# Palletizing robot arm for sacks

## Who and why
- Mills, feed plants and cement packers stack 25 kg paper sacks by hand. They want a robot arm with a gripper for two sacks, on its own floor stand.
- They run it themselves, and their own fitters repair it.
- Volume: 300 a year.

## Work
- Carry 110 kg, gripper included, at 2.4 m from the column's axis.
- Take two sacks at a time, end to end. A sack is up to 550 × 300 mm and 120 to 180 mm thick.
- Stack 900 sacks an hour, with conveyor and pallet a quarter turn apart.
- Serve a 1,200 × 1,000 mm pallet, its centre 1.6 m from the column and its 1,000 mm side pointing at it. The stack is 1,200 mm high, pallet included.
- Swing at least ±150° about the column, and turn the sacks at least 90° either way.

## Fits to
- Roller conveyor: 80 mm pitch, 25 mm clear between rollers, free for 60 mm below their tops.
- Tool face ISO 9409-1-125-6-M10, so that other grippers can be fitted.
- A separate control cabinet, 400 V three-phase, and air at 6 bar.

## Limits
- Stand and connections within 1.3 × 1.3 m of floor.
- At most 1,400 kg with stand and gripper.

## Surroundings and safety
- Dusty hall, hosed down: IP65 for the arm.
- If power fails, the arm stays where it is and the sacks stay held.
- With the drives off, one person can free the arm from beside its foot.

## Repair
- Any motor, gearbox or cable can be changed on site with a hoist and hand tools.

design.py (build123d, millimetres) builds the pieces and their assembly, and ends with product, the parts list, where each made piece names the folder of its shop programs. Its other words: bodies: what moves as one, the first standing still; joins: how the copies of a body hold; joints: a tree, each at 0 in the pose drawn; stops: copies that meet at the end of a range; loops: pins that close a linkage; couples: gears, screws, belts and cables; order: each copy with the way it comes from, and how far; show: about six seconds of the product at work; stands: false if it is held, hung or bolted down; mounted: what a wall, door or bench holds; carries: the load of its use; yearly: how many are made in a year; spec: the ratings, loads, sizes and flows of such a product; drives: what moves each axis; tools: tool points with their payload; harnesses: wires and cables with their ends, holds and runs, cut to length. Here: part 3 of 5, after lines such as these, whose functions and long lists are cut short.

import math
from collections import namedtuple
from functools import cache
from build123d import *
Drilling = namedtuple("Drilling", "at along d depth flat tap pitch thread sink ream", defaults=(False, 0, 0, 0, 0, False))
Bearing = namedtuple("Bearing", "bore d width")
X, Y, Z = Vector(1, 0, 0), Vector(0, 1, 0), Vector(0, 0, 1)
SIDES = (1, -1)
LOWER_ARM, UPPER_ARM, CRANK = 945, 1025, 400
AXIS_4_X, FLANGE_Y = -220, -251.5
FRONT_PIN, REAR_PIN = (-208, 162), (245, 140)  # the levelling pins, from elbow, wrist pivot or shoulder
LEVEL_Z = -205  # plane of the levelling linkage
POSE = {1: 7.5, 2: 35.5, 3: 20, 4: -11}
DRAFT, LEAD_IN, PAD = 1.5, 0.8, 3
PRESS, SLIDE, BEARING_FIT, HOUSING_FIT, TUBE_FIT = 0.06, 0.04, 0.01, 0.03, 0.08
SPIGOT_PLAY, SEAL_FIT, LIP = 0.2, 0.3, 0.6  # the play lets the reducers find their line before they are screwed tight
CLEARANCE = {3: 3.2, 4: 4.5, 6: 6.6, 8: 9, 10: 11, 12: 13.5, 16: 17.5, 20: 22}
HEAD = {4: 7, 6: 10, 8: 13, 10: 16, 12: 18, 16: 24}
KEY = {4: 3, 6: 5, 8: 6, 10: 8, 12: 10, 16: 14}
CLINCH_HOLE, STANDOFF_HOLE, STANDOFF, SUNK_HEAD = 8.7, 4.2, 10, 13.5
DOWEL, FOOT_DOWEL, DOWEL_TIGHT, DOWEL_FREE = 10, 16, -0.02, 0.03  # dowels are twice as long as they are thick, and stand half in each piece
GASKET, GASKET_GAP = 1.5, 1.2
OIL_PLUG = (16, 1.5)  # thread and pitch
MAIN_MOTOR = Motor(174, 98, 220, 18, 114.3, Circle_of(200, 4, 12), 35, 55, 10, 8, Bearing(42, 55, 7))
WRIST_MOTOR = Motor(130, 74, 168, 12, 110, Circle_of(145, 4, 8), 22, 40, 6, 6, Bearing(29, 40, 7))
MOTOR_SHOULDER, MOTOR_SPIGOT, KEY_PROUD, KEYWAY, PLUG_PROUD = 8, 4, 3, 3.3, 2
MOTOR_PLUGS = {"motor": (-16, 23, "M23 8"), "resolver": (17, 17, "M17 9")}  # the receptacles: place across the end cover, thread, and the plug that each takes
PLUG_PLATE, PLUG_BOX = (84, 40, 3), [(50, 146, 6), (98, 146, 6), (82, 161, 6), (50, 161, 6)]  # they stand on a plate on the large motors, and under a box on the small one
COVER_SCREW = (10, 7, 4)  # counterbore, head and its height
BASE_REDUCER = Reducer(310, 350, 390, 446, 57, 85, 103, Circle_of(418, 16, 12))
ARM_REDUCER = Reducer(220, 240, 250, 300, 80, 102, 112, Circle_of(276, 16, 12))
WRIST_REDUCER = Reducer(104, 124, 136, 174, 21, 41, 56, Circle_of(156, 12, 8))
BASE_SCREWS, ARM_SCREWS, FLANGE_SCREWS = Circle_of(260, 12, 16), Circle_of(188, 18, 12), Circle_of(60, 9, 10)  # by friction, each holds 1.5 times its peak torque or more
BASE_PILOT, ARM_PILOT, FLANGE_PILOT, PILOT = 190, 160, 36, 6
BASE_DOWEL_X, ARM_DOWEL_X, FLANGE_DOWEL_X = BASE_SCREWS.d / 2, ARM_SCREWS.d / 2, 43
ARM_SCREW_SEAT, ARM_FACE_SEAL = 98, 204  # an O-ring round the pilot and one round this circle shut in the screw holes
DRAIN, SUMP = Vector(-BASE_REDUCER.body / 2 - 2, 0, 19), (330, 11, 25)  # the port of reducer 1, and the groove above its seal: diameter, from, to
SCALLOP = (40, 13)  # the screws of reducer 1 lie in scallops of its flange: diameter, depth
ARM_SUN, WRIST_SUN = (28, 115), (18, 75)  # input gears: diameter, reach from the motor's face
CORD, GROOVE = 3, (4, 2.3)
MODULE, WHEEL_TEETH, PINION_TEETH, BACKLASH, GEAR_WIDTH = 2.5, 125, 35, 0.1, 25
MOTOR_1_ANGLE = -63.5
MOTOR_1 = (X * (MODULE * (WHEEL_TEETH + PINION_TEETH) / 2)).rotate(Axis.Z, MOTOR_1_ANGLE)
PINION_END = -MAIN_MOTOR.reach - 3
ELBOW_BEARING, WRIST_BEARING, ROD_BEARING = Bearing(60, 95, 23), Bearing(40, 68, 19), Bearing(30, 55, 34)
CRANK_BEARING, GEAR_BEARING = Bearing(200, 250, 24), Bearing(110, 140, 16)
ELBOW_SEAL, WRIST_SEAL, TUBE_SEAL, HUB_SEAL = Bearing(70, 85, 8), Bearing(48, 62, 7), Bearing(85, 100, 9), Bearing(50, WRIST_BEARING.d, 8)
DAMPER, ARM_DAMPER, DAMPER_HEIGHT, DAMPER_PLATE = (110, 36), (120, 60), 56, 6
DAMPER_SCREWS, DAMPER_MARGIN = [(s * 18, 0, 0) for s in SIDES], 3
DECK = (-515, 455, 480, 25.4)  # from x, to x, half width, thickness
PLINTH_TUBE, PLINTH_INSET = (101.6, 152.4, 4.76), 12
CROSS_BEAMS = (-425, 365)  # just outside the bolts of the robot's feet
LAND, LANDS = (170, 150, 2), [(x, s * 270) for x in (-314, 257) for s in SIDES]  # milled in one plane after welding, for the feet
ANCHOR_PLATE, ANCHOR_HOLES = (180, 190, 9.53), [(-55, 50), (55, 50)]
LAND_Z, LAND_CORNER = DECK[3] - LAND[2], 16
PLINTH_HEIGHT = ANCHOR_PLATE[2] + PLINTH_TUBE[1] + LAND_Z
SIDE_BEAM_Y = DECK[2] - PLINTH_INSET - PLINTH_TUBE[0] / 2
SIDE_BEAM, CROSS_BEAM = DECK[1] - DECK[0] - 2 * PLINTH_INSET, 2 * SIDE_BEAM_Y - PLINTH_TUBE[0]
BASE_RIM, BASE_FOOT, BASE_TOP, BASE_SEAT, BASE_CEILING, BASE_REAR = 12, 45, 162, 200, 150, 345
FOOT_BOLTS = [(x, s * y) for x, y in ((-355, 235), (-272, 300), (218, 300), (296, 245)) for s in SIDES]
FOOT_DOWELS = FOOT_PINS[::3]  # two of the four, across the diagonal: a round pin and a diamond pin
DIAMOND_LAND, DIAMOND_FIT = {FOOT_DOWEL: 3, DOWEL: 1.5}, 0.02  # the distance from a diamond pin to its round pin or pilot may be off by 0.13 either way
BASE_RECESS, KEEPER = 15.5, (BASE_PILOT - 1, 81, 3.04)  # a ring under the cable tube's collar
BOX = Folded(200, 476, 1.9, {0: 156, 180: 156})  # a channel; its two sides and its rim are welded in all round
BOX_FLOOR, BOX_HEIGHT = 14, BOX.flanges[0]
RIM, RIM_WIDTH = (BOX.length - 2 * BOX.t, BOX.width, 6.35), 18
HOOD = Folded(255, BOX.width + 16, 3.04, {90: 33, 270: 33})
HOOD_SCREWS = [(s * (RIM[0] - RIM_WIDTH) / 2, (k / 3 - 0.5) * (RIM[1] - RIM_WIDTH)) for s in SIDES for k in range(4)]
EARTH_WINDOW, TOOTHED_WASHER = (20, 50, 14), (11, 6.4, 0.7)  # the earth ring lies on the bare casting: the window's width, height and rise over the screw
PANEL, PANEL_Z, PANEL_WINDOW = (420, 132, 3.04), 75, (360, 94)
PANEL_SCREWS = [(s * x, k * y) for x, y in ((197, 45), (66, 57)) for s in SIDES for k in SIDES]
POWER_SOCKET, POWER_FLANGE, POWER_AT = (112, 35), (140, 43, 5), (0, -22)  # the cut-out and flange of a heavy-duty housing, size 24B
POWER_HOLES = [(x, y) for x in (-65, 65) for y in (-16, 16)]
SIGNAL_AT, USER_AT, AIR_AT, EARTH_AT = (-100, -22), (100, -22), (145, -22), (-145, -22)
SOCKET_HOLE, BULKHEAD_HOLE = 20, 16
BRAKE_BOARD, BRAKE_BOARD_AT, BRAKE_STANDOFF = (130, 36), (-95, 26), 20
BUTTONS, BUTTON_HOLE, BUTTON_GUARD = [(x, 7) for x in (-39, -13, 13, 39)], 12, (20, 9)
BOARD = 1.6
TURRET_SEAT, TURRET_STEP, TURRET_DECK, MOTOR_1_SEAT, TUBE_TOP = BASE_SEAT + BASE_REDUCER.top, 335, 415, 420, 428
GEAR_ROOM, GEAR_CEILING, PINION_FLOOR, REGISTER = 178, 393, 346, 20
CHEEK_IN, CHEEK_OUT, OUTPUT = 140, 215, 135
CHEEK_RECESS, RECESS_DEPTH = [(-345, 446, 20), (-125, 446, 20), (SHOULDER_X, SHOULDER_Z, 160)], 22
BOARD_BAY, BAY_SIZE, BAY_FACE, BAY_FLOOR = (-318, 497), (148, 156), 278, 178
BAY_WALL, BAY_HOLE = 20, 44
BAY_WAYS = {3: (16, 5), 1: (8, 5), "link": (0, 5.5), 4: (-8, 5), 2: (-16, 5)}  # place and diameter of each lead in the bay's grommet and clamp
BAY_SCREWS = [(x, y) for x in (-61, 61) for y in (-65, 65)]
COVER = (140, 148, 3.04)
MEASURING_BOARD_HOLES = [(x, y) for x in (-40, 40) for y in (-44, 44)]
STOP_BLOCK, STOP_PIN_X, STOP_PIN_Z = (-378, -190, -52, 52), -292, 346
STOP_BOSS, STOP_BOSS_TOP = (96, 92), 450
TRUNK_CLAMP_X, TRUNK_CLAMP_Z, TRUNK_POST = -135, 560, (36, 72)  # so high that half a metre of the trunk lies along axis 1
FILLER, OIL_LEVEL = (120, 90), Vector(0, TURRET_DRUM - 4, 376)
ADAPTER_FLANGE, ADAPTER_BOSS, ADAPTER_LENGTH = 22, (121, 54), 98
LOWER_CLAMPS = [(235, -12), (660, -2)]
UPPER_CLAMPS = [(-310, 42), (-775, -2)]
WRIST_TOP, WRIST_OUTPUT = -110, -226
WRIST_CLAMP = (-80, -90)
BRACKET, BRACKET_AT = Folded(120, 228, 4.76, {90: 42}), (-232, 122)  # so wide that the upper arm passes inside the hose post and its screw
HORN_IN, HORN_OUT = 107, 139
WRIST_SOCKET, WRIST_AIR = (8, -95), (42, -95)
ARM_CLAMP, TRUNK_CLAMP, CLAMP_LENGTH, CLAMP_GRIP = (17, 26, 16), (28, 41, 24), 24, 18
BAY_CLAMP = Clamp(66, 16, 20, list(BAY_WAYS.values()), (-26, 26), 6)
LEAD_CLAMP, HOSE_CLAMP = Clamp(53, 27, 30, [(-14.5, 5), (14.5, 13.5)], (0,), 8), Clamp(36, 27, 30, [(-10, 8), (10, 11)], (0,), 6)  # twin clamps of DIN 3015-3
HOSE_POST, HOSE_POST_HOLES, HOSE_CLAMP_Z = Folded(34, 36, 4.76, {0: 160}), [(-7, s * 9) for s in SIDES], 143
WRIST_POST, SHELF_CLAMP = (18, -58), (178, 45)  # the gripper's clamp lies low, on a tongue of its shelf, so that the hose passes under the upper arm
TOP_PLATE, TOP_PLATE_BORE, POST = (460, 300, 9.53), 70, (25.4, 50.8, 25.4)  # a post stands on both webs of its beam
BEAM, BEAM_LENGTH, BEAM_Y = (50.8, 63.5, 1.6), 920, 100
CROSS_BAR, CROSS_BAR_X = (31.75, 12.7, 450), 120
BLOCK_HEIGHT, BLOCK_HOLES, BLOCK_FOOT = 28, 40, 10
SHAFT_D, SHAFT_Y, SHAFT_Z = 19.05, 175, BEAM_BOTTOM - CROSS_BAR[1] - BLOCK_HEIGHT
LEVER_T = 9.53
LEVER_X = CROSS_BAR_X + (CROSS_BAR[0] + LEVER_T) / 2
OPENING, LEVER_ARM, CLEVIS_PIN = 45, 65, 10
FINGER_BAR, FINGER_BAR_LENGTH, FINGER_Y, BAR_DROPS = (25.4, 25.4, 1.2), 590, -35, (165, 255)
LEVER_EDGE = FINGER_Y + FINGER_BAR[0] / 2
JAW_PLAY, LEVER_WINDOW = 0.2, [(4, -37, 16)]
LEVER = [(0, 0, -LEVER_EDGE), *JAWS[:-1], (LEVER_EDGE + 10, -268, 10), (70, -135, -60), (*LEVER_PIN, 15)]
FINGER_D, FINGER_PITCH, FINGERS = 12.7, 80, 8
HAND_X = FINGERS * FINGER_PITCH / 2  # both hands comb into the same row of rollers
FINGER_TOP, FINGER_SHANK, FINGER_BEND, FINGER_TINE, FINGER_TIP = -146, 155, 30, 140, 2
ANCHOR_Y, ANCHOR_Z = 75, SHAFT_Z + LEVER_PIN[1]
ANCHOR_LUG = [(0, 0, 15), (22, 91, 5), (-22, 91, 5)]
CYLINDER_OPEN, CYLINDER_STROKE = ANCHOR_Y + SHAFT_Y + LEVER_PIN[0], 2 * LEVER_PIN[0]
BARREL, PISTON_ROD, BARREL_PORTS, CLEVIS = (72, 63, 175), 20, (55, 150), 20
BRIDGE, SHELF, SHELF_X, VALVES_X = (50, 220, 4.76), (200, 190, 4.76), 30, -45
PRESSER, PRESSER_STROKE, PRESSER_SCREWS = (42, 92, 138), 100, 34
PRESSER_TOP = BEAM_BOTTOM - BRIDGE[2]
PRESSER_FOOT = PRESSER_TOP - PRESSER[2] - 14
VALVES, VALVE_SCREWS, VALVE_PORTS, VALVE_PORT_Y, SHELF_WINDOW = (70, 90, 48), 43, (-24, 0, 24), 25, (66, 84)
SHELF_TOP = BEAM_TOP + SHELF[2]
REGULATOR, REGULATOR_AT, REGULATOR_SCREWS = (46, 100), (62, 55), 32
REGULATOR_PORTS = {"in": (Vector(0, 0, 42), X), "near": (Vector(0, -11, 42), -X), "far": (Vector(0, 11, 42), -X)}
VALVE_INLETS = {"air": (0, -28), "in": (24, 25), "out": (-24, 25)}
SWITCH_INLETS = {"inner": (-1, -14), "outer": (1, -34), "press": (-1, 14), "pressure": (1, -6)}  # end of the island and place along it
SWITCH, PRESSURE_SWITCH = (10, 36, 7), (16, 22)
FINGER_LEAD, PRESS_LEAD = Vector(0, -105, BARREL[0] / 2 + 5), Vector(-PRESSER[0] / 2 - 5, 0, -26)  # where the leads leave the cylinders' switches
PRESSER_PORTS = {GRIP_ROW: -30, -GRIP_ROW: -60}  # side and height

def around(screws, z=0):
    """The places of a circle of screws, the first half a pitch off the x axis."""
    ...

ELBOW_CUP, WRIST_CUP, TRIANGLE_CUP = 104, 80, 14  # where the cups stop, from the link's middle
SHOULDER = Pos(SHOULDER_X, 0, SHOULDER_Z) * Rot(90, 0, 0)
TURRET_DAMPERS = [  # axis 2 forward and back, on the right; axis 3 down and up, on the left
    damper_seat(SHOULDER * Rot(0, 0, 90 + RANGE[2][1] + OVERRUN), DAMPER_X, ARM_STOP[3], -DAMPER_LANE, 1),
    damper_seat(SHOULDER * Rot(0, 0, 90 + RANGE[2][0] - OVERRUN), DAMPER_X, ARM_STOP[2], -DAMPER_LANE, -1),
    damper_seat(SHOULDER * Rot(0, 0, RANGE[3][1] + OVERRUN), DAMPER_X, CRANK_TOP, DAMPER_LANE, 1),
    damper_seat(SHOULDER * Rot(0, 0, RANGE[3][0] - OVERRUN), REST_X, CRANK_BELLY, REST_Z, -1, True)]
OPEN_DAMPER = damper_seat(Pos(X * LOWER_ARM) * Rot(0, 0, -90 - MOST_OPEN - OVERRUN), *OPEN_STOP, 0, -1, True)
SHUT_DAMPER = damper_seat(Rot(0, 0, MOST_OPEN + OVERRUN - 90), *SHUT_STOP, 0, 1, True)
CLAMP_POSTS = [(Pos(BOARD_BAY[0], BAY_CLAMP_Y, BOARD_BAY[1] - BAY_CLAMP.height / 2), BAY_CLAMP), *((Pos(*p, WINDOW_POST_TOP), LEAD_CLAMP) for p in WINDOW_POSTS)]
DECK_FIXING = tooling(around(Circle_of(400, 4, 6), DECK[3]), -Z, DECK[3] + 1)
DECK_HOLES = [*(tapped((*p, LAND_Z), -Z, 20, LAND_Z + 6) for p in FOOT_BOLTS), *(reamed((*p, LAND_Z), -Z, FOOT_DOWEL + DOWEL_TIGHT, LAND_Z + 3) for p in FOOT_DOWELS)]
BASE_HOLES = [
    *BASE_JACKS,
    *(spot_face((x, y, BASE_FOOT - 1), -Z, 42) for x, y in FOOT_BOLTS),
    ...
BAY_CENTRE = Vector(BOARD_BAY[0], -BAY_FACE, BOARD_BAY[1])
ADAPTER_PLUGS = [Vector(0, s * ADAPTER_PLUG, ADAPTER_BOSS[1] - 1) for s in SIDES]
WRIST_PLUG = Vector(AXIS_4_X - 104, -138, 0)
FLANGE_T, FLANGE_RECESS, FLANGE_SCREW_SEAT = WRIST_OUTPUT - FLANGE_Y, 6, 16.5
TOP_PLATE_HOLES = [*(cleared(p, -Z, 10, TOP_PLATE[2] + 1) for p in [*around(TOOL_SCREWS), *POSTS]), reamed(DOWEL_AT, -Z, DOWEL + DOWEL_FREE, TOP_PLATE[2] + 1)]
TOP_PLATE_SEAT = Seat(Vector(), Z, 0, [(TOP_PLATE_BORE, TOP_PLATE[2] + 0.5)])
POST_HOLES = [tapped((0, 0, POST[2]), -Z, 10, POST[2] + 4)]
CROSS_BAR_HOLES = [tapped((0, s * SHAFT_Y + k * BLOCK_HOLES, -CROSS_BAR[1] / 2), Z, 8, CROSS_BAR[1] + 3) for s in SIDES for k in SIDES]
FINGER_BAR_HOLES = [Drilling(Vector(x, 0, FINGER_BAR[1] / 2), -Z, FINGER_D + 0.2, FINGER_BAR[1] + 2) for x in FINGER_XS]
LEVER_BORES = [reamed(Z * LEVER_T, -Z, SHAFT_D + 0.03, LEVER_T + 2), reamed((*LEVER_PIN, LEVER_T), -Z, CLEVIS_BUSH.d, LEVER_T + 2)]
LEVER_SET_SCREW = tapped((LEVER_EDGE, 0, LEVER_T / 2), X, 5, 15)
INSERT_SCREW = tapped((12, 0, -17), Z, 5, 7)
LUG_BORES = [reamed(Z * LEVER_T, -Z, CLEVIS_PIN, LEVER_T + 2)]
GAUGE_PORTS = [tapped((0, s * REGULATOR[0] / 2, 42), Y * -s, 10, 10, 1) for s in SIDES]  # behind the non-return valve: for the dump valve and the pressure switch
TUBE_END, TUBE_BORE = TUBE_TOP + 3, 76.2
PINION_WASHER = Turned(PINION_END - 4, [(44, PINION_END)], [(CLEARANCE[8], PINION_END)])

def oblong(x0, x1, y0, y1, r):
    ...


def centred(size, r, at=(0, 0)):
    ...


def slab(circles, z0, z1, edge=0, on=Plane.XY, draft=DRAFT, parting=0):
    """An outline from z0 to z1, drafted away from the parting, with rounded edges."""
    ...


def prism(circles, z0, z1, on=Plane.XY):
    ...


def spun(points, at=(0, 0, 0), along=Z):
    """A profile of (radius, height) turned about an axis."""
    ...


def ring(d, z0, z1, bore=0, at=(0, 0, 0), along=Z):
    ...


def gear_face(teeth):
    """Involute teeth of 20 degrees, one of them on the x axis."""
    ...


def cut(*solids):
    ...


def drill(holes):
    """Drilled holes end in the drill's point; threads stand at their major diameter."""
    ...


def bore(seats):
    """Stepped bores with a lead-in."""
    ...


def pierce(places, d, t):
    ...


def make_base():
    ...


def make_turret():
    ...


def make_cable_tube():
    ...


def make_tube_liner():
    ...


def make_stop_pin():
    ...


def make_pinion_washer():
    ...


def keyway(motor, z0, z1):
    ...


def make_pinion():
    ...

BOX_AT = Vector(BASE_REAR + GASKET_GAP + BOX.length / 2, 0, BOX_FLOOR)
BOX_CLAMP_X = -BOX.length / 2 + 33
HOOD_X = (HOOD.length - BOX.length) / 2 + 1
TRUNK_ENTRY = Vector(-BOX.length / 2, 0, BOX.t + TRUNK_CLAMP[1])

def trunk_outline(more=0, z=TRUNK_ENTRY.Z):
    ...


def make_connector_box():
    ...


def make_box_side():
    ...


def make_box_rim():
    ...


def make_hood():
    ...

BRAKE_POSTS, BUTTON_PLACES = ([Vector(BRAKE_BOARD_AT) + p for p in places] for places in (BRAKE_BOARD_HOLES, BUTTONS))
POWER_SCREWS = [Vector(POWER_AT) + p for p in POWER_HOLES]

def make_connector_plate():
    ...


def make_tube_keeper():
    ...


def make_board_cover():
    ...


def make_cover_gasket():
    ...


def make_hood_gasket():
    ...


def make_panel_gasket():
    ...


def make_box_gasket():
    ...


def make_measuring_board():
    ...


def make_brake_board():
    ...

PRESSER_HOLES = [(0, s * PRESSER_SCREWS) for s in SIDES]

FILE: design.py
def make_lever():
    with BuildPart() as lever:
        add(prism(LEVER, 0, LEVER_T))
        mouths = [centred((2 * FINGER_BAR[0], FINGER_BAR[1] + JAW_PLAY), 2, (LEVER_EDGE - FINGER_BAR[0], -drop)) for drop in BAR_DROPS]
        cut(*(prism(opening, 0, LEVER_T) for opening in (*mouths, LEVER_WINDOW)))
        drill([*LEVER_BORES, LEVER_SET_SCREW])
    return lever.part


def make_anchor_lug():
    with BuildPart() as lug:
        add(prism(ANCHOR_LUG, 0, LEVER_T))
        drill(LUG_BORES)
    return lug.part


DECK_OUTLINE = oblong(*DECK[:2], -DECK[2], DECK[2], 12)


def make_deck():
    with BuildPart() as deck:
        add(slab(DECK_OUTLINE, 0, DECK[3], 2, draft=0))
        cut(*(prism(centred(LAND, LAND_CORNER, p), LAND_Z, DECK[3]) for p in LANDS))
        drill([*DECK_FIXING, *DECK_HOLES])
    return deck.part


def make_anchor_plate():
    with BuildPart() as plate:
        add(slab(centred(ANCHOR_PLATE, 10), 0, ANCHOR_PLATE[2], 1.5, draft=0))
        pierce(ANCHOR_HOLES, CLEARANCE[20], ANCHOR_PLATE[2])
    return plate.part


def make_top_plate():
    with BuildPart() as plate:
        add(slab(centred(TOP_PLATE, 10), -TOP_PLATE[2], 0, 1, draft=0))
        bore([TOP_PLATE_SEAT])
        drill(TOP_PLATE_HOLES)
    return plate.part


# ---- Sawn and bent pieces
def box_tube(section, length, holes=()):
    """Along x; the section is (width, height, wall)."""
    w, h, wall = section
    with BuildPart() as tube:
        with BuildSketch(Plane.YZ):
            RectangleRounded(w, h, 2 * wall)
            RectangleRounded(w - 2 * wall, h - 2 * wall, wall, mode=Mode.SUBTRACT)
        extrude(amount=length / 2, both=True)
        drill(holes)
    return tube.part


CROSS_BEAM_VENT = [Drilling(Z * (-PLINTH_TUBE[1] / 2), Z, 8, 8)]


def make_side_beam():
    return box_tube(PLINTH_TUBE, SIDE_BEAM)


def make_cross_beam():
    return box_tube(PLINTH_TUBE, CROSS_BEAM, CROSS_BEAM_VENT)


def make_gripper_beam():
    return box_tube(BEAM, BEAM_LENGTH)


def make_finger_bar():
    return box_tube(FINGER_BAR, FINGER_BAR_LENGTH, FINGER_BAR_HOLES)


def make_post():
    with BuildPart() as post:
        Box(*POST, align=(Align.CENTER, Align.CENTER, Align.MIN))
        drill(POST_HOLES)
    return post.part


def make_cross_bar():
    with BuildPart() as bar:
        Box(CROSS_BAR[0], CROSS_BAR[2], CROSS_BAR[1])
        drill(CROSS_BAR_HOLES)
    return bar.part


def make_finger():
    with BuildPart() as finger:
        with BuildLine(Plane.YZ):
            Line((0, 0), (0, -FINGER_SHANK))
            JernArc((0, -FINGER_SHANK), (0, -1), FINGER_BEND, 90)
            Line((FINGER_BEND, -FINGER_SHANK - FINGER_BEND), (FINGER_BEND + FINGER_TINE, -FINGER_SHANK - FINGER_BEND))
        with BuildSketch():
            Circle(FINGER_D / 2)
        sweep()
        chamfer([f.edge() for f in finger.faces().filter_by(GeomType.PLANE)], FINGER_TIP)
    return finger.part


# ---- Bought parts
def cap_screw(size, length):
    with BuildPart() as screw:
        r, head = size / 2, HEAD[size] / 2
        add(spun([(0, -length), (r - 0.6, -length), (r, 0.6 - length), (r, 0), (head, 0), (head, 0.9 * size), (head - 0.09 * size, size), (0, size)]))
        cut(hexagon(KEY[size], 0.45 * size, size))
    return screw.part


def hexagon(flats, z0, z1):
    return Solid.extrude(Face(Wire.make_polygon([Vector(flats / math.sqrt(3), 0, z0).rotate(Axis.Z, 60 * k) for k in range(6)])), Z * (z1 - z0))


def bought(solids, less=()):
    with BuildPart() as part:
        for solid in solids:
            add(solid)
        for solid in less:
            cut(solid)
    return part.part


def button_screw(length):
    return bought([spun([(0, -length), (3, -length), (3, 0), (5.25, 0), (5.25, 0.5), (4.7, 1.3), (2.1, 3.3), (0, 3.3)])], [hexagon(4, 1.2, 3.3)])


def sunk_screw(length):
    r = SUNK_HEAD / 2
    return bought([spun([(0, -length), (3, -length), (3, 3 - r), (r, 0), (0, 0)])], [hexagon(4, -2.5, 0)])


def set_screw(length):
    return bought([ring(5, -length, 0)], [hexagon(2.5, -3, 0)])


def bearing_rings(size, tapered):
    """Inner and outer ring on z = 0; the cup of a taper roller bearing is open toward +z."""
    r, h, w = (size.bore + size.d) / 4, (size.d - size.bore) / 12, size.width
    race = [(r, 0), (r + 2 * h, w)] if tapered else [(r, 0), (r, w / 4), (r + h, w / 2), (r, 3 * w / 4), (r, w)]
    return (bought([spun([(size.bore / 2, w), (size.bore / 2, 0), *race])]), bought([spun([(size.d / 2, w), (size.d / 2, 0), *((x + 0.05, z) for x, z in race)])]))


def lip_seal(size):
    r, rim, w = size.bore / 2, (size.d + SEAL_FIT) / 2, size.width
    return bought([spun([(r + 1, 0), (rim, 0), (rim, w), (rim - 2, w), (rim - 2, 2), (r + 3, 2), (r + 2.5, w - 1), (r - LIP, w - 2)])])


def lock_nut(size):
    slots = [Rot(0, 0, 90 * k) * Solid.make_box(4, 6, size.width, Plane((size.d / 2 - 2.5, -3, 0))) for k in range(4)]
    return bought([spun([(size.bore / 2, 0), (size.d / 2 - 4, 0), (size.d / 2, 2.5), (size.d / 2, size.width), (size.bore / 2, size.width)])], slots)


def groove_radius(spigot):
    return spigot / 2 + LEAD_IN + GROOVE[0] / 2


def o_ring_groove(spigot, z0):
    r = groove_radius(spigot)
    return ring(2 * r + GROOVE[0], z0, z0 + GROOVE[1], 2 * r - GROOVE[0])


def o_ring(spigot):
    return bought([Solid.make_torus(groove_radius(spigot), CORD / 2)])


def receptacle(motor, which):
    """The mouth of a motor's power or resolver receptacle, and the way its plug comes out."""
    across = MOTOR_PLUGS[which][0]
    if motor is MAIN_MOTOR:
        return Vector(across, -motor.square / 2 - PLUG_PLATE[2] - PLUG_PROUD, motor.length - 28), -Y
    return Vector(motor.square / 2 + 22, across, PLUG_BOX[0][1] - PLUG_BOX[0][2] - PLUG_PROUD), -Z


def servo_motor(motor):
    """Stator, rotor, bearing, brake, resolver, end cover and the shaft seal, whose lip faces the gear oil; the flange's face is z = 0 and the shaft points down."""
    split, drum, seat = motor.length - 56, motor.square / 2, 2 * motor.shaft + 2
    half, corner = motor.square / 2, motor.corner * math.sqrt(2) - motor.square / 2
    octagon = Face(Wire.make_polygon([Vector(half, s * corner).rotate(Axis.Z, 90 * k) for k in range(4) for s in (-1, 1)]))
    octagon = octagon.fillet_2d(8, octagon.vertices())
    flutes = [ring(HEAD[motor.screws.size] + 4, motor.flange, motor.length, at=p) for p in around(motor.screws)]
    with BuildPart() as stator:
        extrude(octagon, split, Z)
        add(prism(centred([motor.square] * 2, 20), 0, motor.flange))
        add(ring(motor.spigot - SLIDE, -MOTOR_SPIGOT, 0))
        cut(*flutes, o_ring_groove(motor.spigot, 0), ring(motor.seal.d, -MOTOR_SPIGOT, motor.seal.width - MOTOR_SPIGOT))
        pierce(around(motor.screws), CLEARANCE[motor.screws.size], motor.flange)
        cut(spun([(0, -MOTOR_SPIGOT), (motor.shaft / 2 + 3.6, -MOTOR_SPIGOT), (motor.shaft / 2 + 3.6, 8), (seat / 2, 8), (seat / 2, 26), (drum / 2 + 0.5, 26), (drum / 2 + 0.5, split - 18), (seat / 2, split - 18), (seat / 2, split), (0, split)]))
    with BuildPart() as cover:
        extrude(Pos(Z * split) * octagon, motor.length - split, Z)
        chamfer(cover.edges().group_by(Axis.Z)[0], 1)
        fillet(cover.edges().group_by(Axis.Z)[-1], 5)
        if motor is WRIST_MOTOR:
            add(slab(PLUG_BOX, -34, 34, 3, Plane.XZ, draft=0))
        else:
            add(slab(centred(PLUG_PLATE, 6, (0, motor.length - 28)), half - 4, half + PLUG_PLATE[2], 1, Plane.XZ, draft=0))
        for which, (_, d, _) in MOTOR_PLUGS.items():
            add(ring(d, -PLUG_PROUD - 4, 0, 0, *receptacle(motor, which)))
        wide, head, height = COVER_SCREW
        screws = [Vector(half - 12, corner - 8, motor.length - height - 1).rotate(Axis.Z, 90 * k) for k in range(4)]
        cut(*(ring(wide, 0, height + 1, at=p) for p in screws))
        add([Pos(p) * (ring(head, 0, height) - hexagon(KEY[4], 1.5, height)) for p in screws])
        cut(*flutes, ring(0.8 * motor.square, split, motor.length - 5))
    key = Solid.make_box(2 * KEY_PROUD, motor.key - SLIDE, motor.reach - 18, Plane((motor.shaft / 2 - KEY_PROUD, (SLIDE - motor.key) / 2, 5 - motor.reach)))
    rotor = bought([ring(motor.shaft - SLIDE / 2, -motor.reach, motor.length - 9), ring(motor.seal.bore, -MOTOR_SHOULDER, 7.9), ring(drum, 30, split - 22), ring(motor.shaft + 7, 22.1, split - 14.1), key],
                   [ring(motor.end_screw, -motor.reach, 24 - motor.reach)])
    return {"stator": stator.part, "rotor": rotor, "bearing": bought([ring(seat, 0, 14, motor.shaft + 0.03)]), "cover": cover.part, "bearings at": (8, split - 14),
            "seal": lip_seal(motor.seal), "seal at": Pos(Z * (motor.seal.width - MOTOR_SPIGOT)) * FLIP,
            "brake": bought([ring(0.72 * motor.square, split, split + 30, motor.shaft + 0.5)]), "resolver": bought([ring(motor.shaft + 25, split + 30, split + 46, motor.shaft + 0.5)])}


def input_gear(motor, sun):
    """The reducer's input gear, keyed on the motor's shaft."""
    return bought([ring(motor.shaft + 16, -motor.reach - 8, -MOTOR_SHOULDER - 2), ring(sun[0], -sun[1], -motor.reach)],
                  [ring(motor.shaft, -motor.reach, 0), keyway(motor, -motor.reach, 0), ring(CLEARANCE[motor.end_screw], -sun[1], 0)])


def reducer(unit, drained=False):
    """Case, main bearing and oil seal; the output face is z = 0 and the motor lies toward +z."""
    w = round(unit.length / 6)
    rows = (SUMP[2] + 2 if drained else 13, unit.length - w - 2)
    boss, port = [], []
    if drained:
        scallops = [ring(SCALLOP[0], -SCALLOP[1], 0, at=p) for p in around(unit.screws, unit.seat)]
        boss = [ring(26, 0, 8, at=DRAIN, along=X), ring(unit.flange, unit.seat - SCALLOP[1], unit.seat).cut(*scallops)]
        port = [ring(*SUMP), ring(OIL_PLUG[0], 0, 15, at=DRAIN, along=X), ring(10, 0, 40, at=DRAIN, along=X)]
    case = bought([ring(unit.body - SLIDE, 5, unit.length), ring(unit.flange, unit.seat, unit.top), *boss],
                  [ring(unit.hub + 1, 0, unit.length), ring(unit.race - 4, 5, 11), *(ring(unit.race, z, z + w) for z in rows), o_ring_groove(unit.body, unit.top - GROOVE[1]),
                   Compound([ring(CLEARANCE[unit.screws.size], unit.seat, unit.top, at=p) for p in around(unit.screws)]), *port])
    return {"case": case, "bearing": bought([ring(unit.race, 0, w, unit.hub + 0.05)]), "bearings at": rows, "seal": lip_seal(Bearing(unit.hub, unit.race - 4, 6))}


def carrier(unit, pilot, screws, dowel_x, room, through=False):
    """A reducer's output carrier with its gearing undrawn"""
    if through:
        holes = [spun([(0, 0), (CLEARANCE[screws.size] / 2, 0), (CLEARANCE[screws.size] / 2, ARM_SCREW_SEAT), (10, ARM_SCREW_SEAT), (10, unit.length), (0, unit.length)], p) for p in around(screws)]
        room = [*room, o_ring_groove(pilot, 0), o_ring_groove(ARM_FACE_SEAL, 0)]
    else:
        holes = [ring(screws.size, 0, 2 * screws.size, at=p) for p in around(screws)]  # blind: this carrier's face is closed to the oil
    return bought([ring(unit.hub, 0, unit.length), ring(pilot - SLIDE, -PILOT, 0)], [*room, Compound(holes), ring(DOWEL + DOWEL_FREE, 0, DOWEL + 2, at=X * dowel_x)])


def dowel(d):
    return bought([spun([(0, 0), (0.4 * d, 0), (d / 2, 0.1 * d), (d / 2, 1.9 * d), (0.4 * d, 2 * d), (0, 2 * d)])])


def diamond_pin(d):
    """Its upper half bears only on two lands, across the line x to the other pin or the pilot."""
    flank = [(-DIAMOND_LAND[d] / 2, d / 2), (-0.35 * d, 0), (-DIAMOND_LAND[d] / 2, -d / 2)]
    diamond = Solid.extrude(Face(Wire.make_polygon([(s * x, s * y, 0) for s in SIDES for x, y in flank])), Z * (2 * d))
    return bought([dowel(d)], [ring(d + 2, d, 2 * d) - (diamond & ring(d - DIAMOND_FIT, 0, 2 * d))])


def damper(size):
    """Its screws lie deep in the block, and bear on its steel plate."""
    holes = [ring(d, z, DAMPER_HEIGHT, at=p) for p in DAMPER_SCREWS for d, z in ((CLEARANCE[8], 0), (HEAD[8] + 1, DAMPER_PLATE))]
    return bought([prism(centred(size, 3), 0, DAMPER_PLATE), slab(centred(size, 5), 1, DAMPER_HEIGHT, 3, draft=0)], holes)


def oil_plug():
    return bought([ring(OIL_PLUG[0], -12, 0), ring(22, 0, 5)], [hexagon(8, -2, 5)])


def centre_gear():
    low = MOTOR_1_SEAT + PINION_END
    teeth = Solid.extrude(Pos(Z * low) * gear_face(WHEEL_TEETH), Z * (GEAR_WIDTH - 1))
    return bought([teeth, ring(120, BASE_SEAT + 40, GEAR_CEILING), ring(GEAR_BEARING.bore + BEARING_FIT, low, GEAR_CEILING + GEAR_BEARING.width)], [ring(98, 0, TUBE_TOP)])


def cable_clamp(clamp, through):
    """A hinged clamp on y = 0 with its bore along x: bolted through, or tapped from below."""
    d, height, spread = clamp
    body = prism(oblong(-spread - 8, spread + 8, 0, height + d / 2 + 8, 2), -CLAMP_LENGTH / 2, CLAMP_LENGTH / 2, Plane.ZY)
    holes = [ring(CLEARANCE[6] if through else 6, 0, 99 if through else 16, at=(0, 0, s * spread), along=Y) for s in SIDES]
    return bought([body], [ring(d, -CLAMP_LENGTH, CLAMP_LENGTH, at=(0, height, 0), along=X), *holes])


def split_clamp(clamp):
    """Two halves on z = 0, drawn as one, with their ways along y"""
    ways = [ring(d, -clamp.length, clamp.length, at=(x, 0, clamp.height / 2), along=Y) for x, d in clamp.ways]
    return bought([prism(centred((clamp.width, clamp.length), 2), 0, clamp.height)], [*ways, *(ring(CLEARANCE[clamp.size], 0, clamp.height, at=X * x) for x in clamp.screws)])


def grommet():
    """In the floor of the board's bay, tight round each lead; z counts inward from the bay's face."""
    z0, z1 = BAY_FACE - BAY_FLOOR, BAY_FACE - CHEEK_IN - RECESS_DEPTH
    return bought([ring(BAY_HOLE + 1, z0, z1), ring(BAY_HOLE + 10, z0 - 3, z0), ring(BAY_HOLE + 4, z1, z1 + 3)], [ring(d, z0 - 3, z1 + 3, at=X * x) for x, d in BAY_WAYS.values()])


def trunk_grommet():
    """It closes round each cable and hose; its ways are drawn as one"""
    return bought([prism(trunk_outline(more, 0), z0, z1) for more, z0, z1 in ((0.5, 0, BOX.t), (3, -3, 0), (2, BOX.t, BOX.t + 3))], [ring(TRUNK_CLAMP[0] + 1, -3, BOX.t + 3)])


def brake_button():
    """Its cap lies 4 under the rim of its guard; its pins, soldered in the brake board, are left off"""
    d, height = BUTTON_GUARD
    return bought([ring(BUTTON_HOLE, 0.5 - BRAKE_STANDOFF, 0), ring(d, 0, height)], [ring(d - 4, height - 4, height), ring(d - 4, 2, height, d - 7)])


def panel_socket(hole, d, front, t):
    """A round socket or bulkhead union: its collar on z = 0, its thread down through a panel."""
    return bought([ring(hole - 0.2, -t - 14, 0), hexagon(d + 3, 0, 4), ring(d, 4, front)], [ring(hole - 8, -t - 14 if hole == BULKHEAD_HOLE else front - 1, front)])


def clevis(y0, y1):
    """A fork round the origin, for a plate and a pin along x."""
    way = math.copysign(1, y1)
    return prism(oblong(y0, y1, -11, 11, 4), -CLEVIS / 2, CLEVIS / 2, Plane.YZ).cut(prism(oblong(2 * y0, way * 29, -20, 20, 1), -5, 5, Plane.YZ), ring(CLEVIS_PIN, -20, 20, along=X))


def plain_bush(size):
    """A wrapped bush about its middle, with a lead-in at each end."""
    r, half = (size.d + HOUSING_FIT) / 2, size.width / 2
    side = [(size.bore / 2, half), (r - 0.3, half), (r, half - LEAD_IN)]
    return bought([spun([(x, s * z) for s in SIDES for x, z in side[::s]])])


def finger_cylinder():
    """Barrel and its switch about the rear pin, pointing to -y, and piston rod about its front pin."""
    d, piston, length = BARREL
    ports = [ring(12, 0, d / 2 + 14, at=(0, -y, 0), along=X) for y in BARREL_PORTS]
    head = CYLINDER_OPEN - length + 38
    switch = prism(centred(SWITCH, 2, (0, FINGER_LEAD.Y)), FINGER_LEAD.Z - SWITCH[2], FINGER_LEAD.Z)
    return (bought([clevis(12, -36), ring(d, 35, length, along=-Y), *ports], [ring(piston, length - 52 - CYLINDER_STROKE, length - 38, along=-Y), ring(PISTON_ROD + 0.05, length - 39, length, along=-Y), switch]),
            bought([switch]), bought([clevis(-12, 44), ring(18, 40, 50, along=Y), ring(PISTON_ROD, 47, head + 1, along=Y), ring(piston - 0.05, head, head + 14, along=Y)]))


def press_cylinder():
    """A guided cylinder hanging from z = 0: its body, its switch, and its yoke with piston and guide rods."""
    foot, h = PRESSER_FOOT - PRESSER_TOP, PRESSER[2]
    ports = [ring(12, 0, PRESSER[1] / 2 + 14, at=(0, 0, z), along=Y * s) for s, z in PRESSER_PORTS.items()]
    switch = prism(centred(SWITCH, 2, (0, PRESS_LEAD.Z)), PRESS_LEAD.X, PRESS_LEAD.X + SWITCH[2], Plane.YZ)
    body = bought([prism(centred(PRESSER, 4), -h, 0), *ports],
                  [ring(25, -20 - PRESSER_STROKE, -10), ring(12.05, -h, -20), *(ring(16.05, -h, -19, at=(0, s * 32, 0)) for s in SIDES), *(ring(6, -14, 0, at=p) for p in PRESSER_HOLES), switch])
    yoke = bought([prism(centred(PRESSER, 4), foot, foot + 12), ring(12, foot, -15), ring(24.95, -20, -10), *(ring(16, foot, -20, at=(0, s * 32, 0)) for s in SIDES)], [ring(6, foot, foot + 11, at=p) for p in PRESSER_HOLES])
    return body, bought([switch]), yoke


def switch_inlet(which):
    """The mouth of an island's M8 input, and the way out."""
    side, y = SWITCH_INLETS[which]
    return Vector(side * (VALVES[0] / 2 + 2), y, 13), X * side


def valve_island():
    """Three 5/2 valves on a manifold, their ports below; air and the bus come in on top, the switches at the ends."""
    length, width, height = VALVES
    valves = [prism(centred((20, width - 10), 2, (x, 0)), 30, height) for x in VALVE_PORTS]
    ports = [ring(12, -12, 1, at=(x, s * VALVE_PORT_Y, 0)) for x in VALVE_PORTS for s in SIDES]
    inlets = [*(ring(14, height - 1, height + 12, at=p) for p in VALVE_INLETS.values()), *(ring(10, -3, 0, 0, *switch_inlet(which)) for which in SWITCH_INLETS)]
    return bought([prism(centred((2 * VALVE_SCREWS + 14, 40), 4), 0, 6), prism(centred(VALVES, 3), 0, 32), *valves, *ports, *inlets], [ring(CLEARANCE[4], 0, 6, at=(s * VALVE_SCREWS, 0, 0)) for s in SIDES])


def regulator():
    d, height = REGULATOR
    return bought([prism(centred((30, 2 * REGULATOR_SCREWS + 14), 4), 0, 6), slab(centred((d, d), 6), 0, 60, 2, draft=0), slab([(0, 0, 19)], 59, height, 5), *(ring(14, 0, d / 2 + 12, at=at, along=out) for at, out in REGULATOR_PORTS.values())],
                  [*(ring(CLEARANCE[4], 0, 6, at=(0, s * REGULATOR_SCREWS, 0)) for s in SIDES), *(ring(h.tap, 0, h.thread, at=h.at, along=h.along) for h in GAUGE_PORTS)])


# ---- Frames of the links, in the working pose
FLIP = Rot(180, 0, 0)
AT_BASE = Pos(0, 0, PLINTH_HEIGHT)
AT_TURRET = AT_BASE * Rot(0, 0, POSE[1])
AT_SHOULDER = AT_TURRET * SHOULDER
AT_LOWER = AT_SHOULDER * Rot(0, 0, 90 + POSE[2])
AT_CRANK = AT_SHOULDER * Rot(0, 0, POSE[3])
AT_ELBOW = AT_LOWER * Pos(LOWER_ARM, 0, 0) * Rot(0, 0, -90 - POSE[2])
AT_UPPER = AT_ELBOW * Rot(0, 0, POSE[3])
AT_WRIST = AT_UPPER * Pos(-UPPER_ARM, 0, 0) * Rot(0, 0, -POSE[3])
AT_TRIANGLE = AT_ELBOW * Pos(0, 0, LEVEL_Z)
AT_DRIVE_ROD = AT_CRANK * Pos(CRANK, 0, 0) * Rot(0, 0, 90 + POSE[2] - POSE[3])
AT_LOWER_ROD = AT_SHOULDER * Pos(*REAR_PIN, LEVEL_Z) * Rot(0, 0, 90 + POSE[2])
AT_UPPER_ROD = AT_WRIST * Pos(*FRONT_PIN, LEVEL_Z) * Rot(0, 0, POSE[3])
AT_AXIS_4 = AT_WRIST * Pos(AXIS_4_X, 0, 0) * Rot(-90, 0, 0)
AT_TOOL = AT_AXIS_4 * Pos(0, 0, FLANGE_Y) * Rot(0, 0, POSE[4])
AT_BOX = AT_BASE * Pos(BOX_AT)
AT_PANEL = AT_BOX * Pos(BOX.length / 2 + GASKET_GAP, 0, PANEL_Z) * Plane.YZ.location
AT_HOOD = AT_BOX * Pos(HOOD_X, 0, BOX_HEIGHT + GASKET_GAP + HOOD.t) * FLIP
AT_BRAKE_BOARD = AT_PANEL * Pos(*BRAKE_BOARD_AT, PANEL[2] - BRAKE_STANDOFF - BOARD)
AT_BAY = AT_TURRET * Pos(BAY_CENTRE) * Rot(-90, 0, 0)
AT_COVER = AT_BAY * Pos(0, 0, -GASKET_GAP - COVER[2])
SQUEEZED = Pos(Z * (-(GASKET + GASKET_GAP) / 2))  # a gasket in the gap under z = 0
AT_BRACKET = AT_WRIST * Pos(*BRACKET_AT, BRACKET.width / 2 - HORN_IN) * Plane(origin=(0, 0, 0), x_dir=-X, z_dir=-Y).location
CHEEKS = [AT_SHOULDER * Rot(0, 180, 0), AT_SHOULDER]  # axis 2 on the right, axis 3 on the left
REDUCERS = [AT_TURRET * Pos(Z * BASE_SEAT), *(c * Pos(Z * OUTPUT) for c in CHEEKS), AT_AXIS_4 * Pos(Z * WRIST_OUTPUT)]

ADAPTERS = [r * Pos(Z * ARM_REDUCER.top) for r in REDUCERS[1:3]]
MOTORS = [AT_TURRET * Pos(MOTOR_1 + Z * MOTOR_1_SEAT) * Rot(0, 0, MOTOR_1_ANGLE), *(a * Pos(Z * ADAPTER_LENGTH) for a in ADAPTERS), AT_AXIS_4 * Pos(Z * WRIST_TOP)]
ARM_CARRIERS = [at * Pos(Z * OUTPUT) for at in (AT_LOWER * FLIP, AT_CRANK)]
ELBOWS, WRISTS, HUBS = ([at, at * FLIP] for at in (AT_UPPER, AT_WRIST, AT_TRIANGLE))  # left, right
FORKS = [at * FLIP for at in (AT_CRANK * Pos(X * CRANK), AT_UPPER * Pos(X * CRANK), *(AT_TRIANGLE * Pos(*pin) for pin in (REAR_PIN, FRONT_PIN)))]
EYES = [at * Pos(X * x) for at, length in ((AT_DRIVE_ROD, LOWER_ARM), (AT_LOWER_ROD, LOWER_ARM), (AT_UPPER_ROD, UPPER_ARM)) for x in (0, length)]
HORNS = [EYES[2], EYES[4]]
ARM_CLAMPS = [*(AT_LOWER * Pos(*p) for p in LOWER_CLAMPS), *(AT_UPPER * Pos(*p) for p in UPPER_CLAMPS), AT_WRIST * Pos(*WRIST_CLAMP)]
TRUNK_CLAMPS = [at * Rot(90, 0, 0) for at in (AT_BOX * Pos(BOX_CLAMP_X, 0, BOX.t), AT_TURRET * Pos(TRUNK_CLAMP_X, 0, TRUNK_CLAMP_Z))]
SOCKETS = [*(AT_PANEL * Pos(*p, PANEL[2]) for p in (SIGNAL_AT, USER_AT)), AT_BRACKET * Pos(*WRIST_SOCKET) * FLIP]
UNIONS = [AT_PANEL * Pos(*AIR_AT, PANEL[2]), AT_BRACKET * Pos(*WRIST_AIR) * FLIP]
HANDS = [AT_TOOL * Rot(0, 0, a) * Pos(X * HAND_X) for a in (180, 0)]  # one for each sack
HALVES = [hand * Rot(0, 0, a) for hand in HANDS for a in (0, 180)]
ROWS = [half * Pos(0, -SHAFT_Y, SHAFT_Z) * Rot(-OPENING, 0, 0) for half in HALVES]
ANCHORS = [half * Pos(-LEVER_X, ANCHOR_Y, ANCHOR_Z) for half in HALVES]
ROD_ENDS = [anchor * Pos(Y * -CYLINDER_OPEN) for anchor in ANCHORS]
BLOCKS = [half * Pos(0, -SHAFT_Y, SHAFT_Z) * Rot(0, 0, a) * Pos(X * CROSS_BAR_X) for half in HALVES for a in (0, 180)]
SHELVES = [hand * Pos(SHELF_X, 0, SHELF_TOP) for hand in HANDS]
ISLANDS = [shelf * Pos(X * VALVES_X) for shelf in SHELVES]
AT_REGULATOR = SHELVES[0] * Pos(*REGULATOR_AT)
DAMPERS = [*(AT_TURRET * seat for seat in TURRET_DAMPERS), AT_LOWER * OPEN_DAMPER, AT_LOWER * SHUT_DAMPER]
AT_BAY_CLAMP, LEFT_POST, RIGHT_POST = (AT_TURRET * at for at, _ in CLAMP_POSTS)
LEAD_CLAMPS = [LEFT_POST * Pos(Z * LEAD_CLAMP.height), RIGHT_POST, LEFT_POST]  # one for each large motor
AT_POST = AT_BRACKET * Pos(*WRIST_POST) * FLIP * Rot(0, 0, 90)
HOSE_CLAMPS = [AT_POST * Plane((HOSE_POST.length / 2, 0, HOSE_CLAMP_Z), Y, X).location, SHELVES[0] * Pos(*SHELF_CLAMP) * Rot(0, 0, -90)]
PIN_LINE = Vector(FOOT_DOWELS[1]) - FOOT_DOWELS[0]


def mouths(frame, holes, keep=bool, lift=0):
    """The frames of the screws in some of a piece's holes."""
    return [frame * Plane(h.at - h.along * lift, z_dir=-h.along).location for h in holes if keep(h)]


if __name__ == "__main__":
    main_motor, wrist_motor = servo_motor(MAIN_MOTOR), servo_motor(WRIST_MOTOR)
    base_reducer, arm_reducer, wrist_reducer = reducer(BASE_REDUCER, drained=True), reducer(ARM_REDUCER), reducer(WRIST_REDUCER)
    sun_room = [ring(ARM_SUN[0] + 1, ARM_REDUCER.length - 42, ARM_REDUCER.length)]
    elbow_cone, elbow_cup = bearing_rings(ELBOW_BEARING, True)
    pivot_cone, pivot_cup = bearing_rings(WRIST_BEARING, True)
    rod_inner, rod_outer = bearing_rings(ROD_BEARING, False)
    crank_inner, crank_outer = bearing_rings(CRANK_BEARING, False)
    gear_inner, gear_outer = bearing_rings(GEAR_BEARING, False)
    wrist_room = [ring(WRIST_SUN[0] + 1, WRIST_REDUCER.length - 26, WRIST_REDUCER.length), ring(10, 0, WRIST_REDUCER.length), ring(OIL_PLUG[0], -PILOT, 15 - PILOT)]  # it drains through the flange's bore
    barrel, finger_switch, piston_rod = finger_cylinder()
    press_body, press_switch, press_yoke = press_cylinder()
    PIVOTS = [*(at * Pos(Z * WRIST_CUP) for at in WRISTS), *(at * Pos(Z * TRIANGLE_CUP) for at in HUBS)]
    pillow_block = bought([prism(oblong(-50, 50, BLOCK_HEIGHT - BLOCK_FOOT, BLOCK_HEIGHT, 1), -10, 10, Plane.YZ), ring(54, -9, 9, along=X)],
                          [ring(34.05, -10, 10, along=X), ring(38.05, -4.05, 4.05, along=X), *(ring(CLEARANCE[8], 0, BLOCK_HEIGHT, at=(0, s * BLOCK_HOLES, 0)) for s in SIDES)])
    block_insert = bought([ring(34, -10, CROSS_BAR[0] / 2 - 0.3, along=X), ring(38, -4, 4, along=X)], [ring(SHAFT_D + 0.02, -20, 20, along=X), ring(5, 0, 17, at=INSERT_SCREW.at)])
    power_socket = bought([prism(centred(POWER_FLANGE, 4), 0, POWER_FLANGE[2]), prism(centred([v - 1 for v in POWER_SOCKET], 3), -22, 22)], [ring(CLEARANCE[4], 0, POWER_FLANGE[2], at=p) for p in POWER_HOLES])

    def each(piece, frames, *places):
        """A copy at each place in each frame."""
        return [frame * (p if isinstance(p, Location) else Pos(p)) * piece for frame in frames for p in places or [Pos()]]

    assembly = Compound(children=[
        *each(make_anchor_plate(), [Pos(x, 0, 0) * Rot(0, 0, a) for x in (DECK[0] + 110, DECK[1] - 110) for a in (0, 180)], Y * (SIDE_BEAM_Y + 35)),  # Anchor plate
        *each(make_side_beam(), [Pos((DECK[0] + DECK[1]) / 2, s * SIDE_BEAM_Y, ANCHOR_PLATE[2] + PLINTH_TUBE[1] / 2) for s in SIDES]),  # Side beam
        *each(make_cross_beam(), [Pos(x, 0, ANCHOR_PLATE[2] + PLINTH_TUBE[1] / 2) * Rot(0, 0, 90) for x in CROSS_BEAMS]),  # Cross beam
        AT_BASE * Pos(Z * -LAND_Z) * make_deck(),  # Deck-1
        AT_BASE * make_base(),  # Base-1
        *each(bought([ring(37, 0, 3, 21)]), [AT_BASE * Pos(*p, BASE_FOOT - 1) for p in FOOT_BOLTS]),  # Foot washer
        *each(bought([ring(20, -70, 0), hexagon(30, 0, 12.5)]), [AT_BASE * Pos(*p, BASE_FOOT + 2) for p in FOOT_BOLTS]),  # Foot bolt
        AT_BASE * Pos(*FOOT_DOWELS[0], -FOOT_DOWEL) * dowel(FOOT_DOWEL),  # Foot dowel-1
        AT_BASE * Plane((*FOOT_DOWELS[1], -FOOT_DOWEL), PIN_LINE, Z).location * diamond_pin(FOOT_DOWEL),  # Diamond pin-1
        AT_BOX * Plane.YZ.offset(-BOX.length / 2).location * SQUEEZED * make_box_gasket(),  # Box gasket-1
        AT_BOX * make_connector_box(),  # Connector box-1
        *each(make_box_side(), [AT_BOX, AT_BOX * Rot(0, 0, 180)], Plane.XZ.offset(BOX.width / 2).location),  # Box side
        AT_BOX * Pos(Z * (BOX_HEIGHT - RIM[2])) * make_box_rim(),  # Box rim-1
        AT_BOX * Pos(TRUNK_ENTRY) * Plane.YZ.location * trunk_grommet(),  # Trunk grommet-1
        *each(cap_screw(8, 16), mouths(AT_BASE, BASE_HOLES, lambda h: h.tap == 8, GASKET_GAP + BOX.t)),  # Box screw
        *each(bought([ring(11, 0, 4, 6), ring(CLINCH_HOLE, -0.9, 0, 6)]), [
            *(AT_PANEL * Pos(*p, -GASKET_GAP - BOX.t) * FLIP for p in PANEL_SCREWS),
            *(AT_BOX * Pos(BOX_CLAMP_X, s * TRUNK_CLAMP[2], 0) * FLIP for s in SIDES)]),  # Clinch nut
        AT_PANEL * SQUEEZED * make_panel_gasket(),  # Panel gasket-1
        AT_PANEL * make_connector_plate(),  # Connector plate-1
        *each(button_screw(12), [AT_PANEL * Pos(Z * PANEL[2])], *PANEL_SCREWS),  # Panel screw
        AT_BOX * Pos(Z * (BOX_HEIGHT + GASKET_GAP)) * SQUEEZED * make_hood_gasket(),  # Hood gasket-1
        AT_HOOD * make_hood(),  # Hood-1
        *each(button_screw(12), [AT_HOOD * FLIP * Pos(X * -HOOD_X)], *HOOD_SCREWS),  # Hood screw
        AT_PANEL * Pos(*POWER_AT, PANEL[2]) * power_socket,  # Power socket-1
        *each(cap_screw(4, 16), [AT_PANEL * Pos(Z * (PANEL[2] + POWER_FLANGE[2]))], *POWER_SCREWS),  # Power socket screw
        *each(bought([hexagon(7, 0, 3.2), ring(6.4, 0, 5)], [ring(4, 0, 5)]), [AT_PANEL * Pos(p) * FLIP for p in POWER_SCREWS]),  # Power socket nut
        *each(brake_button(), [AT_PANEL * Pos(Z * PANEL[2])], *BUTTON_PLACES),  # Brake button
        *each(bought([hexagon(15, -3, 0)], [ring(BUTTON_HOLE, -3, 0)]), [AT_PANEL], *BUTTON_PLACES),  # Button nut
        *each(panel_socket(SOCKET_HOLE, 23, 20, PANEL[2]), SOCKETS),  # Round socket
        *each(bought([hexagon(24, -4, 0)], [ring(SOCKET_HOLE, -4, 0)]), [at * Pos(Z * -t) for at, t in zip(SOCKETS, (PANEL[2], PANEL[2], BRACKET.t))]),  # Socket nut
        *each(panel_socket(BULKHEAD_HOLE, 16, 20, PANEL[2]), UNIONS),  # Air union
        *each(bought([hexagon(19, -4, 0)], [ring(BULKHEAD_HOLE, -4, 0)]), [at * Pos(Z * -t) for at, t in zip(UNIONS, (PANEL[2], BRACKET.t))]),  # Union nut
        *each(bought([ring(TOOTHED_WASHER[0], 0, TOOTHED_WASHER[2], TOOTHED_WASHER[1])]), earths := [AT_PANEL * Pos(*EARTH_AT) * FLIP, *mouths(AT_BASE, BASE_HOLES, lambda h: h.tap == 6)]),  # Earth washer
        *each(button_screw(12), earths, Z * TOOTHED_WASHER[2]),  # Earth screw
        AT_PANEL * Pos(*EARTH_AT, PANEL[2]) * bought([hexagon(10, 0, 5.2)], [ring(6, 0, 5.2)]),  # Earth nut-1
        AT_BRAKE_BOARD * make_brake_board(),  # Brake board-1
        AT_COVER * Pos(Z * STANDOFF) * make_measuring_board(),  # Measuring board-1
        *each(bought([ring(STANDOFF_HOLE, 0, BRAKE_STANDOFF, 3)]), long_posts := [AT_PANEL * Pos(p + Z * PANEL[2]) * FLIP for p in BRAKE_POSTS]),  # Long standoff
        *each(bought([ring(STANDOFF_HOLE, 0, STANDOFF, 3)]), posts := [AT_COVER * Pos(*p) for p in MEASURING_BOARD_HOLES]),  # Standoff
        *each(bought([spun([(0, -6), (1.5, -6), (1.5, 0), (2.8, 0), (2.8, 1.1), (1.6, 2.4), (0, 2.4)])], [ring(2, 1, 2.4)]),
              [at * Pos(Z * (height + BOARD)) for frames, height in ((long_posts, BRAKE_STANDOFF), (posts, STANDOFF)) for at in frames]),  # Board screw
        AT_BAY * SQUEEZED * make_cover_gasket(),  # Cover gasket-1
        AT_BAY * grommet(),  # Grommet-1
        AT_COVER * make_board_cover(),  # Board cover-1
        *each(button_screw(16), [AT_COVER * FLIP], *BAY_SCREWS),  # Cover screw

        REDUCERS[0] * base_reducer["case"],  # Base reducer case-1
        *each(base_reducer["bearing"], REDUCERS[:1], *(Z * z for z in base_reducer["bearings at"])),  # Base reducer bearing
        REDUCERS[0] * Pos(Z * 5) * base_reducer["seal"],  # Base reducer seal-1
        AT_BASE * Pos(Z * BASE_SEAT) * carrier(BASE_REDUCER, BASE_PILOT, BASE_SCREWS, BASE_DOWEL_X, [ring(TUBE_SEAL.bore, -PILOT, 40), ring(120.1, 39.9, BASE_REDUCER.length)]),  # Base reducer carrier-1
        AT_TURRET * Rot(0, 0, MOTOR_1_ANGLE) * centre_gear(),  # Centre gear-1
        REDUCERS[0] * Pos(Z * (BASE_REDUCER.top - GROOVE[1] / 2)) * o_ring(BASE_REDUCER.body),  # Base reducer O-ring-1
        *each(cap_screw(16, 80), [AT_BASE * Pos(p) * FLIP for p in around(BASE_SCREWS, BASE_CEILING - PAD)]),  # Base screw
        *each(cap_screw(12, 50), [REDUCERS[0] * Pos(p) * FLIP for p in around(BASE_REDUCER.screws, BASE_REDUCER.seat)]),  # Turret screw
        AT_BASE * make_cable_tube(),  # Cable tube-1
        AT_BASE * Pos(Z * TUBE_END) * make_tube_liner(),  # Tube liner-1
        AT_BASE * Pos(Z * (BASE_SEAT - BASE_RECESS)) * make_tube_keeper(),  # Tube keeper-1
        AT_TURRET * make_turret(),  # Turret-1
        AT_TURRET * Pos(Z * GEAR_CEILING) * gear_inner,  # Gear bearing inner-1
        AT_TURRET * Pos(Z * GEAR_CEILING) * gear_outer,  # Gear bearing outer-1
        AT_TURRET * Pos(Z * TUBE_TOP) * FLIP * lip_seal(TUBE_SEAL),  # Tube seal-1
        AT_TURRET * Pos(STOP_PIN_X, 0, STOP_PIN_Z) * make_stop_pin(),  # Stop pin-1
        AT_TURRET * Pos(STOP_PIN_X, 0, STOP_BOSS_TOP) * cap_screw(10, 55),  # Stop pin screw-1
        *each(damper(DAMPER), DAMPERS[:-1]),  # Damper
        DAMPERS[-1] * damper(ARM_DAMPER),  # Arm damper-1
        *each(cap_screw(8, 16), [at * Pos(Z * DAMPER_PLATE) for at in DAMPERS], *DAMPER_SCREWS),  # Damper screw
        AT_BAY_CLAMP * split_clamp(BAY_CLAMP),  # Bay clamp-1
        *each(cap_screw(6, 30), [AT_BAY_CLAMP], *((x, 0, BAY_CLAMP.height) for x in BAY_CLAMP.screws)),  # Bay clamp screw
        *each(split_clamp(LEAD_CLAMP), LEAD_CLAMPS),  # Lead clamp
        LEAD_CLAMPS[0] * Pos(Z * LEAD_CLAMP.height) * cap_screw(8, 70),  # Stacking screw-1
        LEAD_CLAMPS[1] * Pos(Z * LEAD_CLAMP.height) * cap_screw(8, 40),  # Lead clamp screw-1
        *each(oil_plug(), [AT_TURRET * Pos(*FILLER, TURRET_DECK - 1), *(at * Pos(p) for at in ADAPTERS for p in ADAPTER_PLUGS), REDUCERS[0] * Pos(DRAIN) * Rot(0, -90, 0),
                           AT_WRIST * Pos(WRIST_PLUG) * Rot(0, -90, 0), AT_TOOL * Pos(Z * (FLANGE_T - PILOT)) * FLIP]),  # Oil plug
        AT_TURRET * Pos(OIL_LEVEL) * Rot(-90, 0, 0) * oil_plug(),  # Level plug-1

        *each(main_motor["stator"], MOTORS[:3]),  # Motor stator
        *each(main_motor["rotor"], MOTORS[:3]),  # Motor rotor
        *each(main_motor["bearing"], MOTORS[:3], *(Z * z for z in main_motor["bearings at"])),  # Motor bearing
        *each(main_motor["seal"], MOTORS[:3], main_motor["seal at"]),  # Motor seal
        *each(main_motor["brake"], MOTORS[:3]),  # Motor brake
        *each(main_motor["resolver"], MOTORS[:3]),  # Motor resolver
        *each(main_motor["cover"], MOTORS[:3]),  # Motor cover
        *each(o_ring(MAIN_MOTOR.spigot), MOTORS[:3], Z * (GROOVE[1] / 2)),  # Motor O-ring
        *each(cap_screw(12, 35), MOTORS[:3], *around(MAIN_MOTOR.screws, MAIN_MOTOR.flange)),  # Motor screw
        MOTORS[0] * make_pinion(),  # Pinion-1
        MOTORS[0] * make_pinion_washer(),  # Pinion washer-1
        MOTORS[0] * Pos(Z * PINION_WASHER.start) * FLIP * cap_screw(8, 25),  # Pinion screw-1
        *each(input_gear(MAIN_MOTOR, ARM_SUN), MOTORS[1:3]),  # Input gear
        *each(cap_screw(8, 80), MOTORS[1:3], Pos(Z * -ARM_SUN[1]) * FLIP),  # Input gear screw

        *each(arm_reducer["case"], REDUCERS[1:3]),  # Arm reducer case
        *each(arm_reducer["bearing"], REDUCERS[1:3], *(Z * z for z in arm_reducer["bearings at"])),  # Arm reducer bearing
        *each(arm_reducer["seal"], REDUCERS[1:3], Z * 5),  # Arm reducer seal
        *each(o_ring(ARM_REDUCER.body), ADAPTERS, Z * (-GROOVE[1] / 2)),  # Arm reducer O-ring
        *each(carrier(ARM_REDUCER, ARM_PILOT, ARM_SCREWS, ARM_DOWEL_X, sun_room, through=True), ARM_CARRIERS),  # Arm reducer carrier
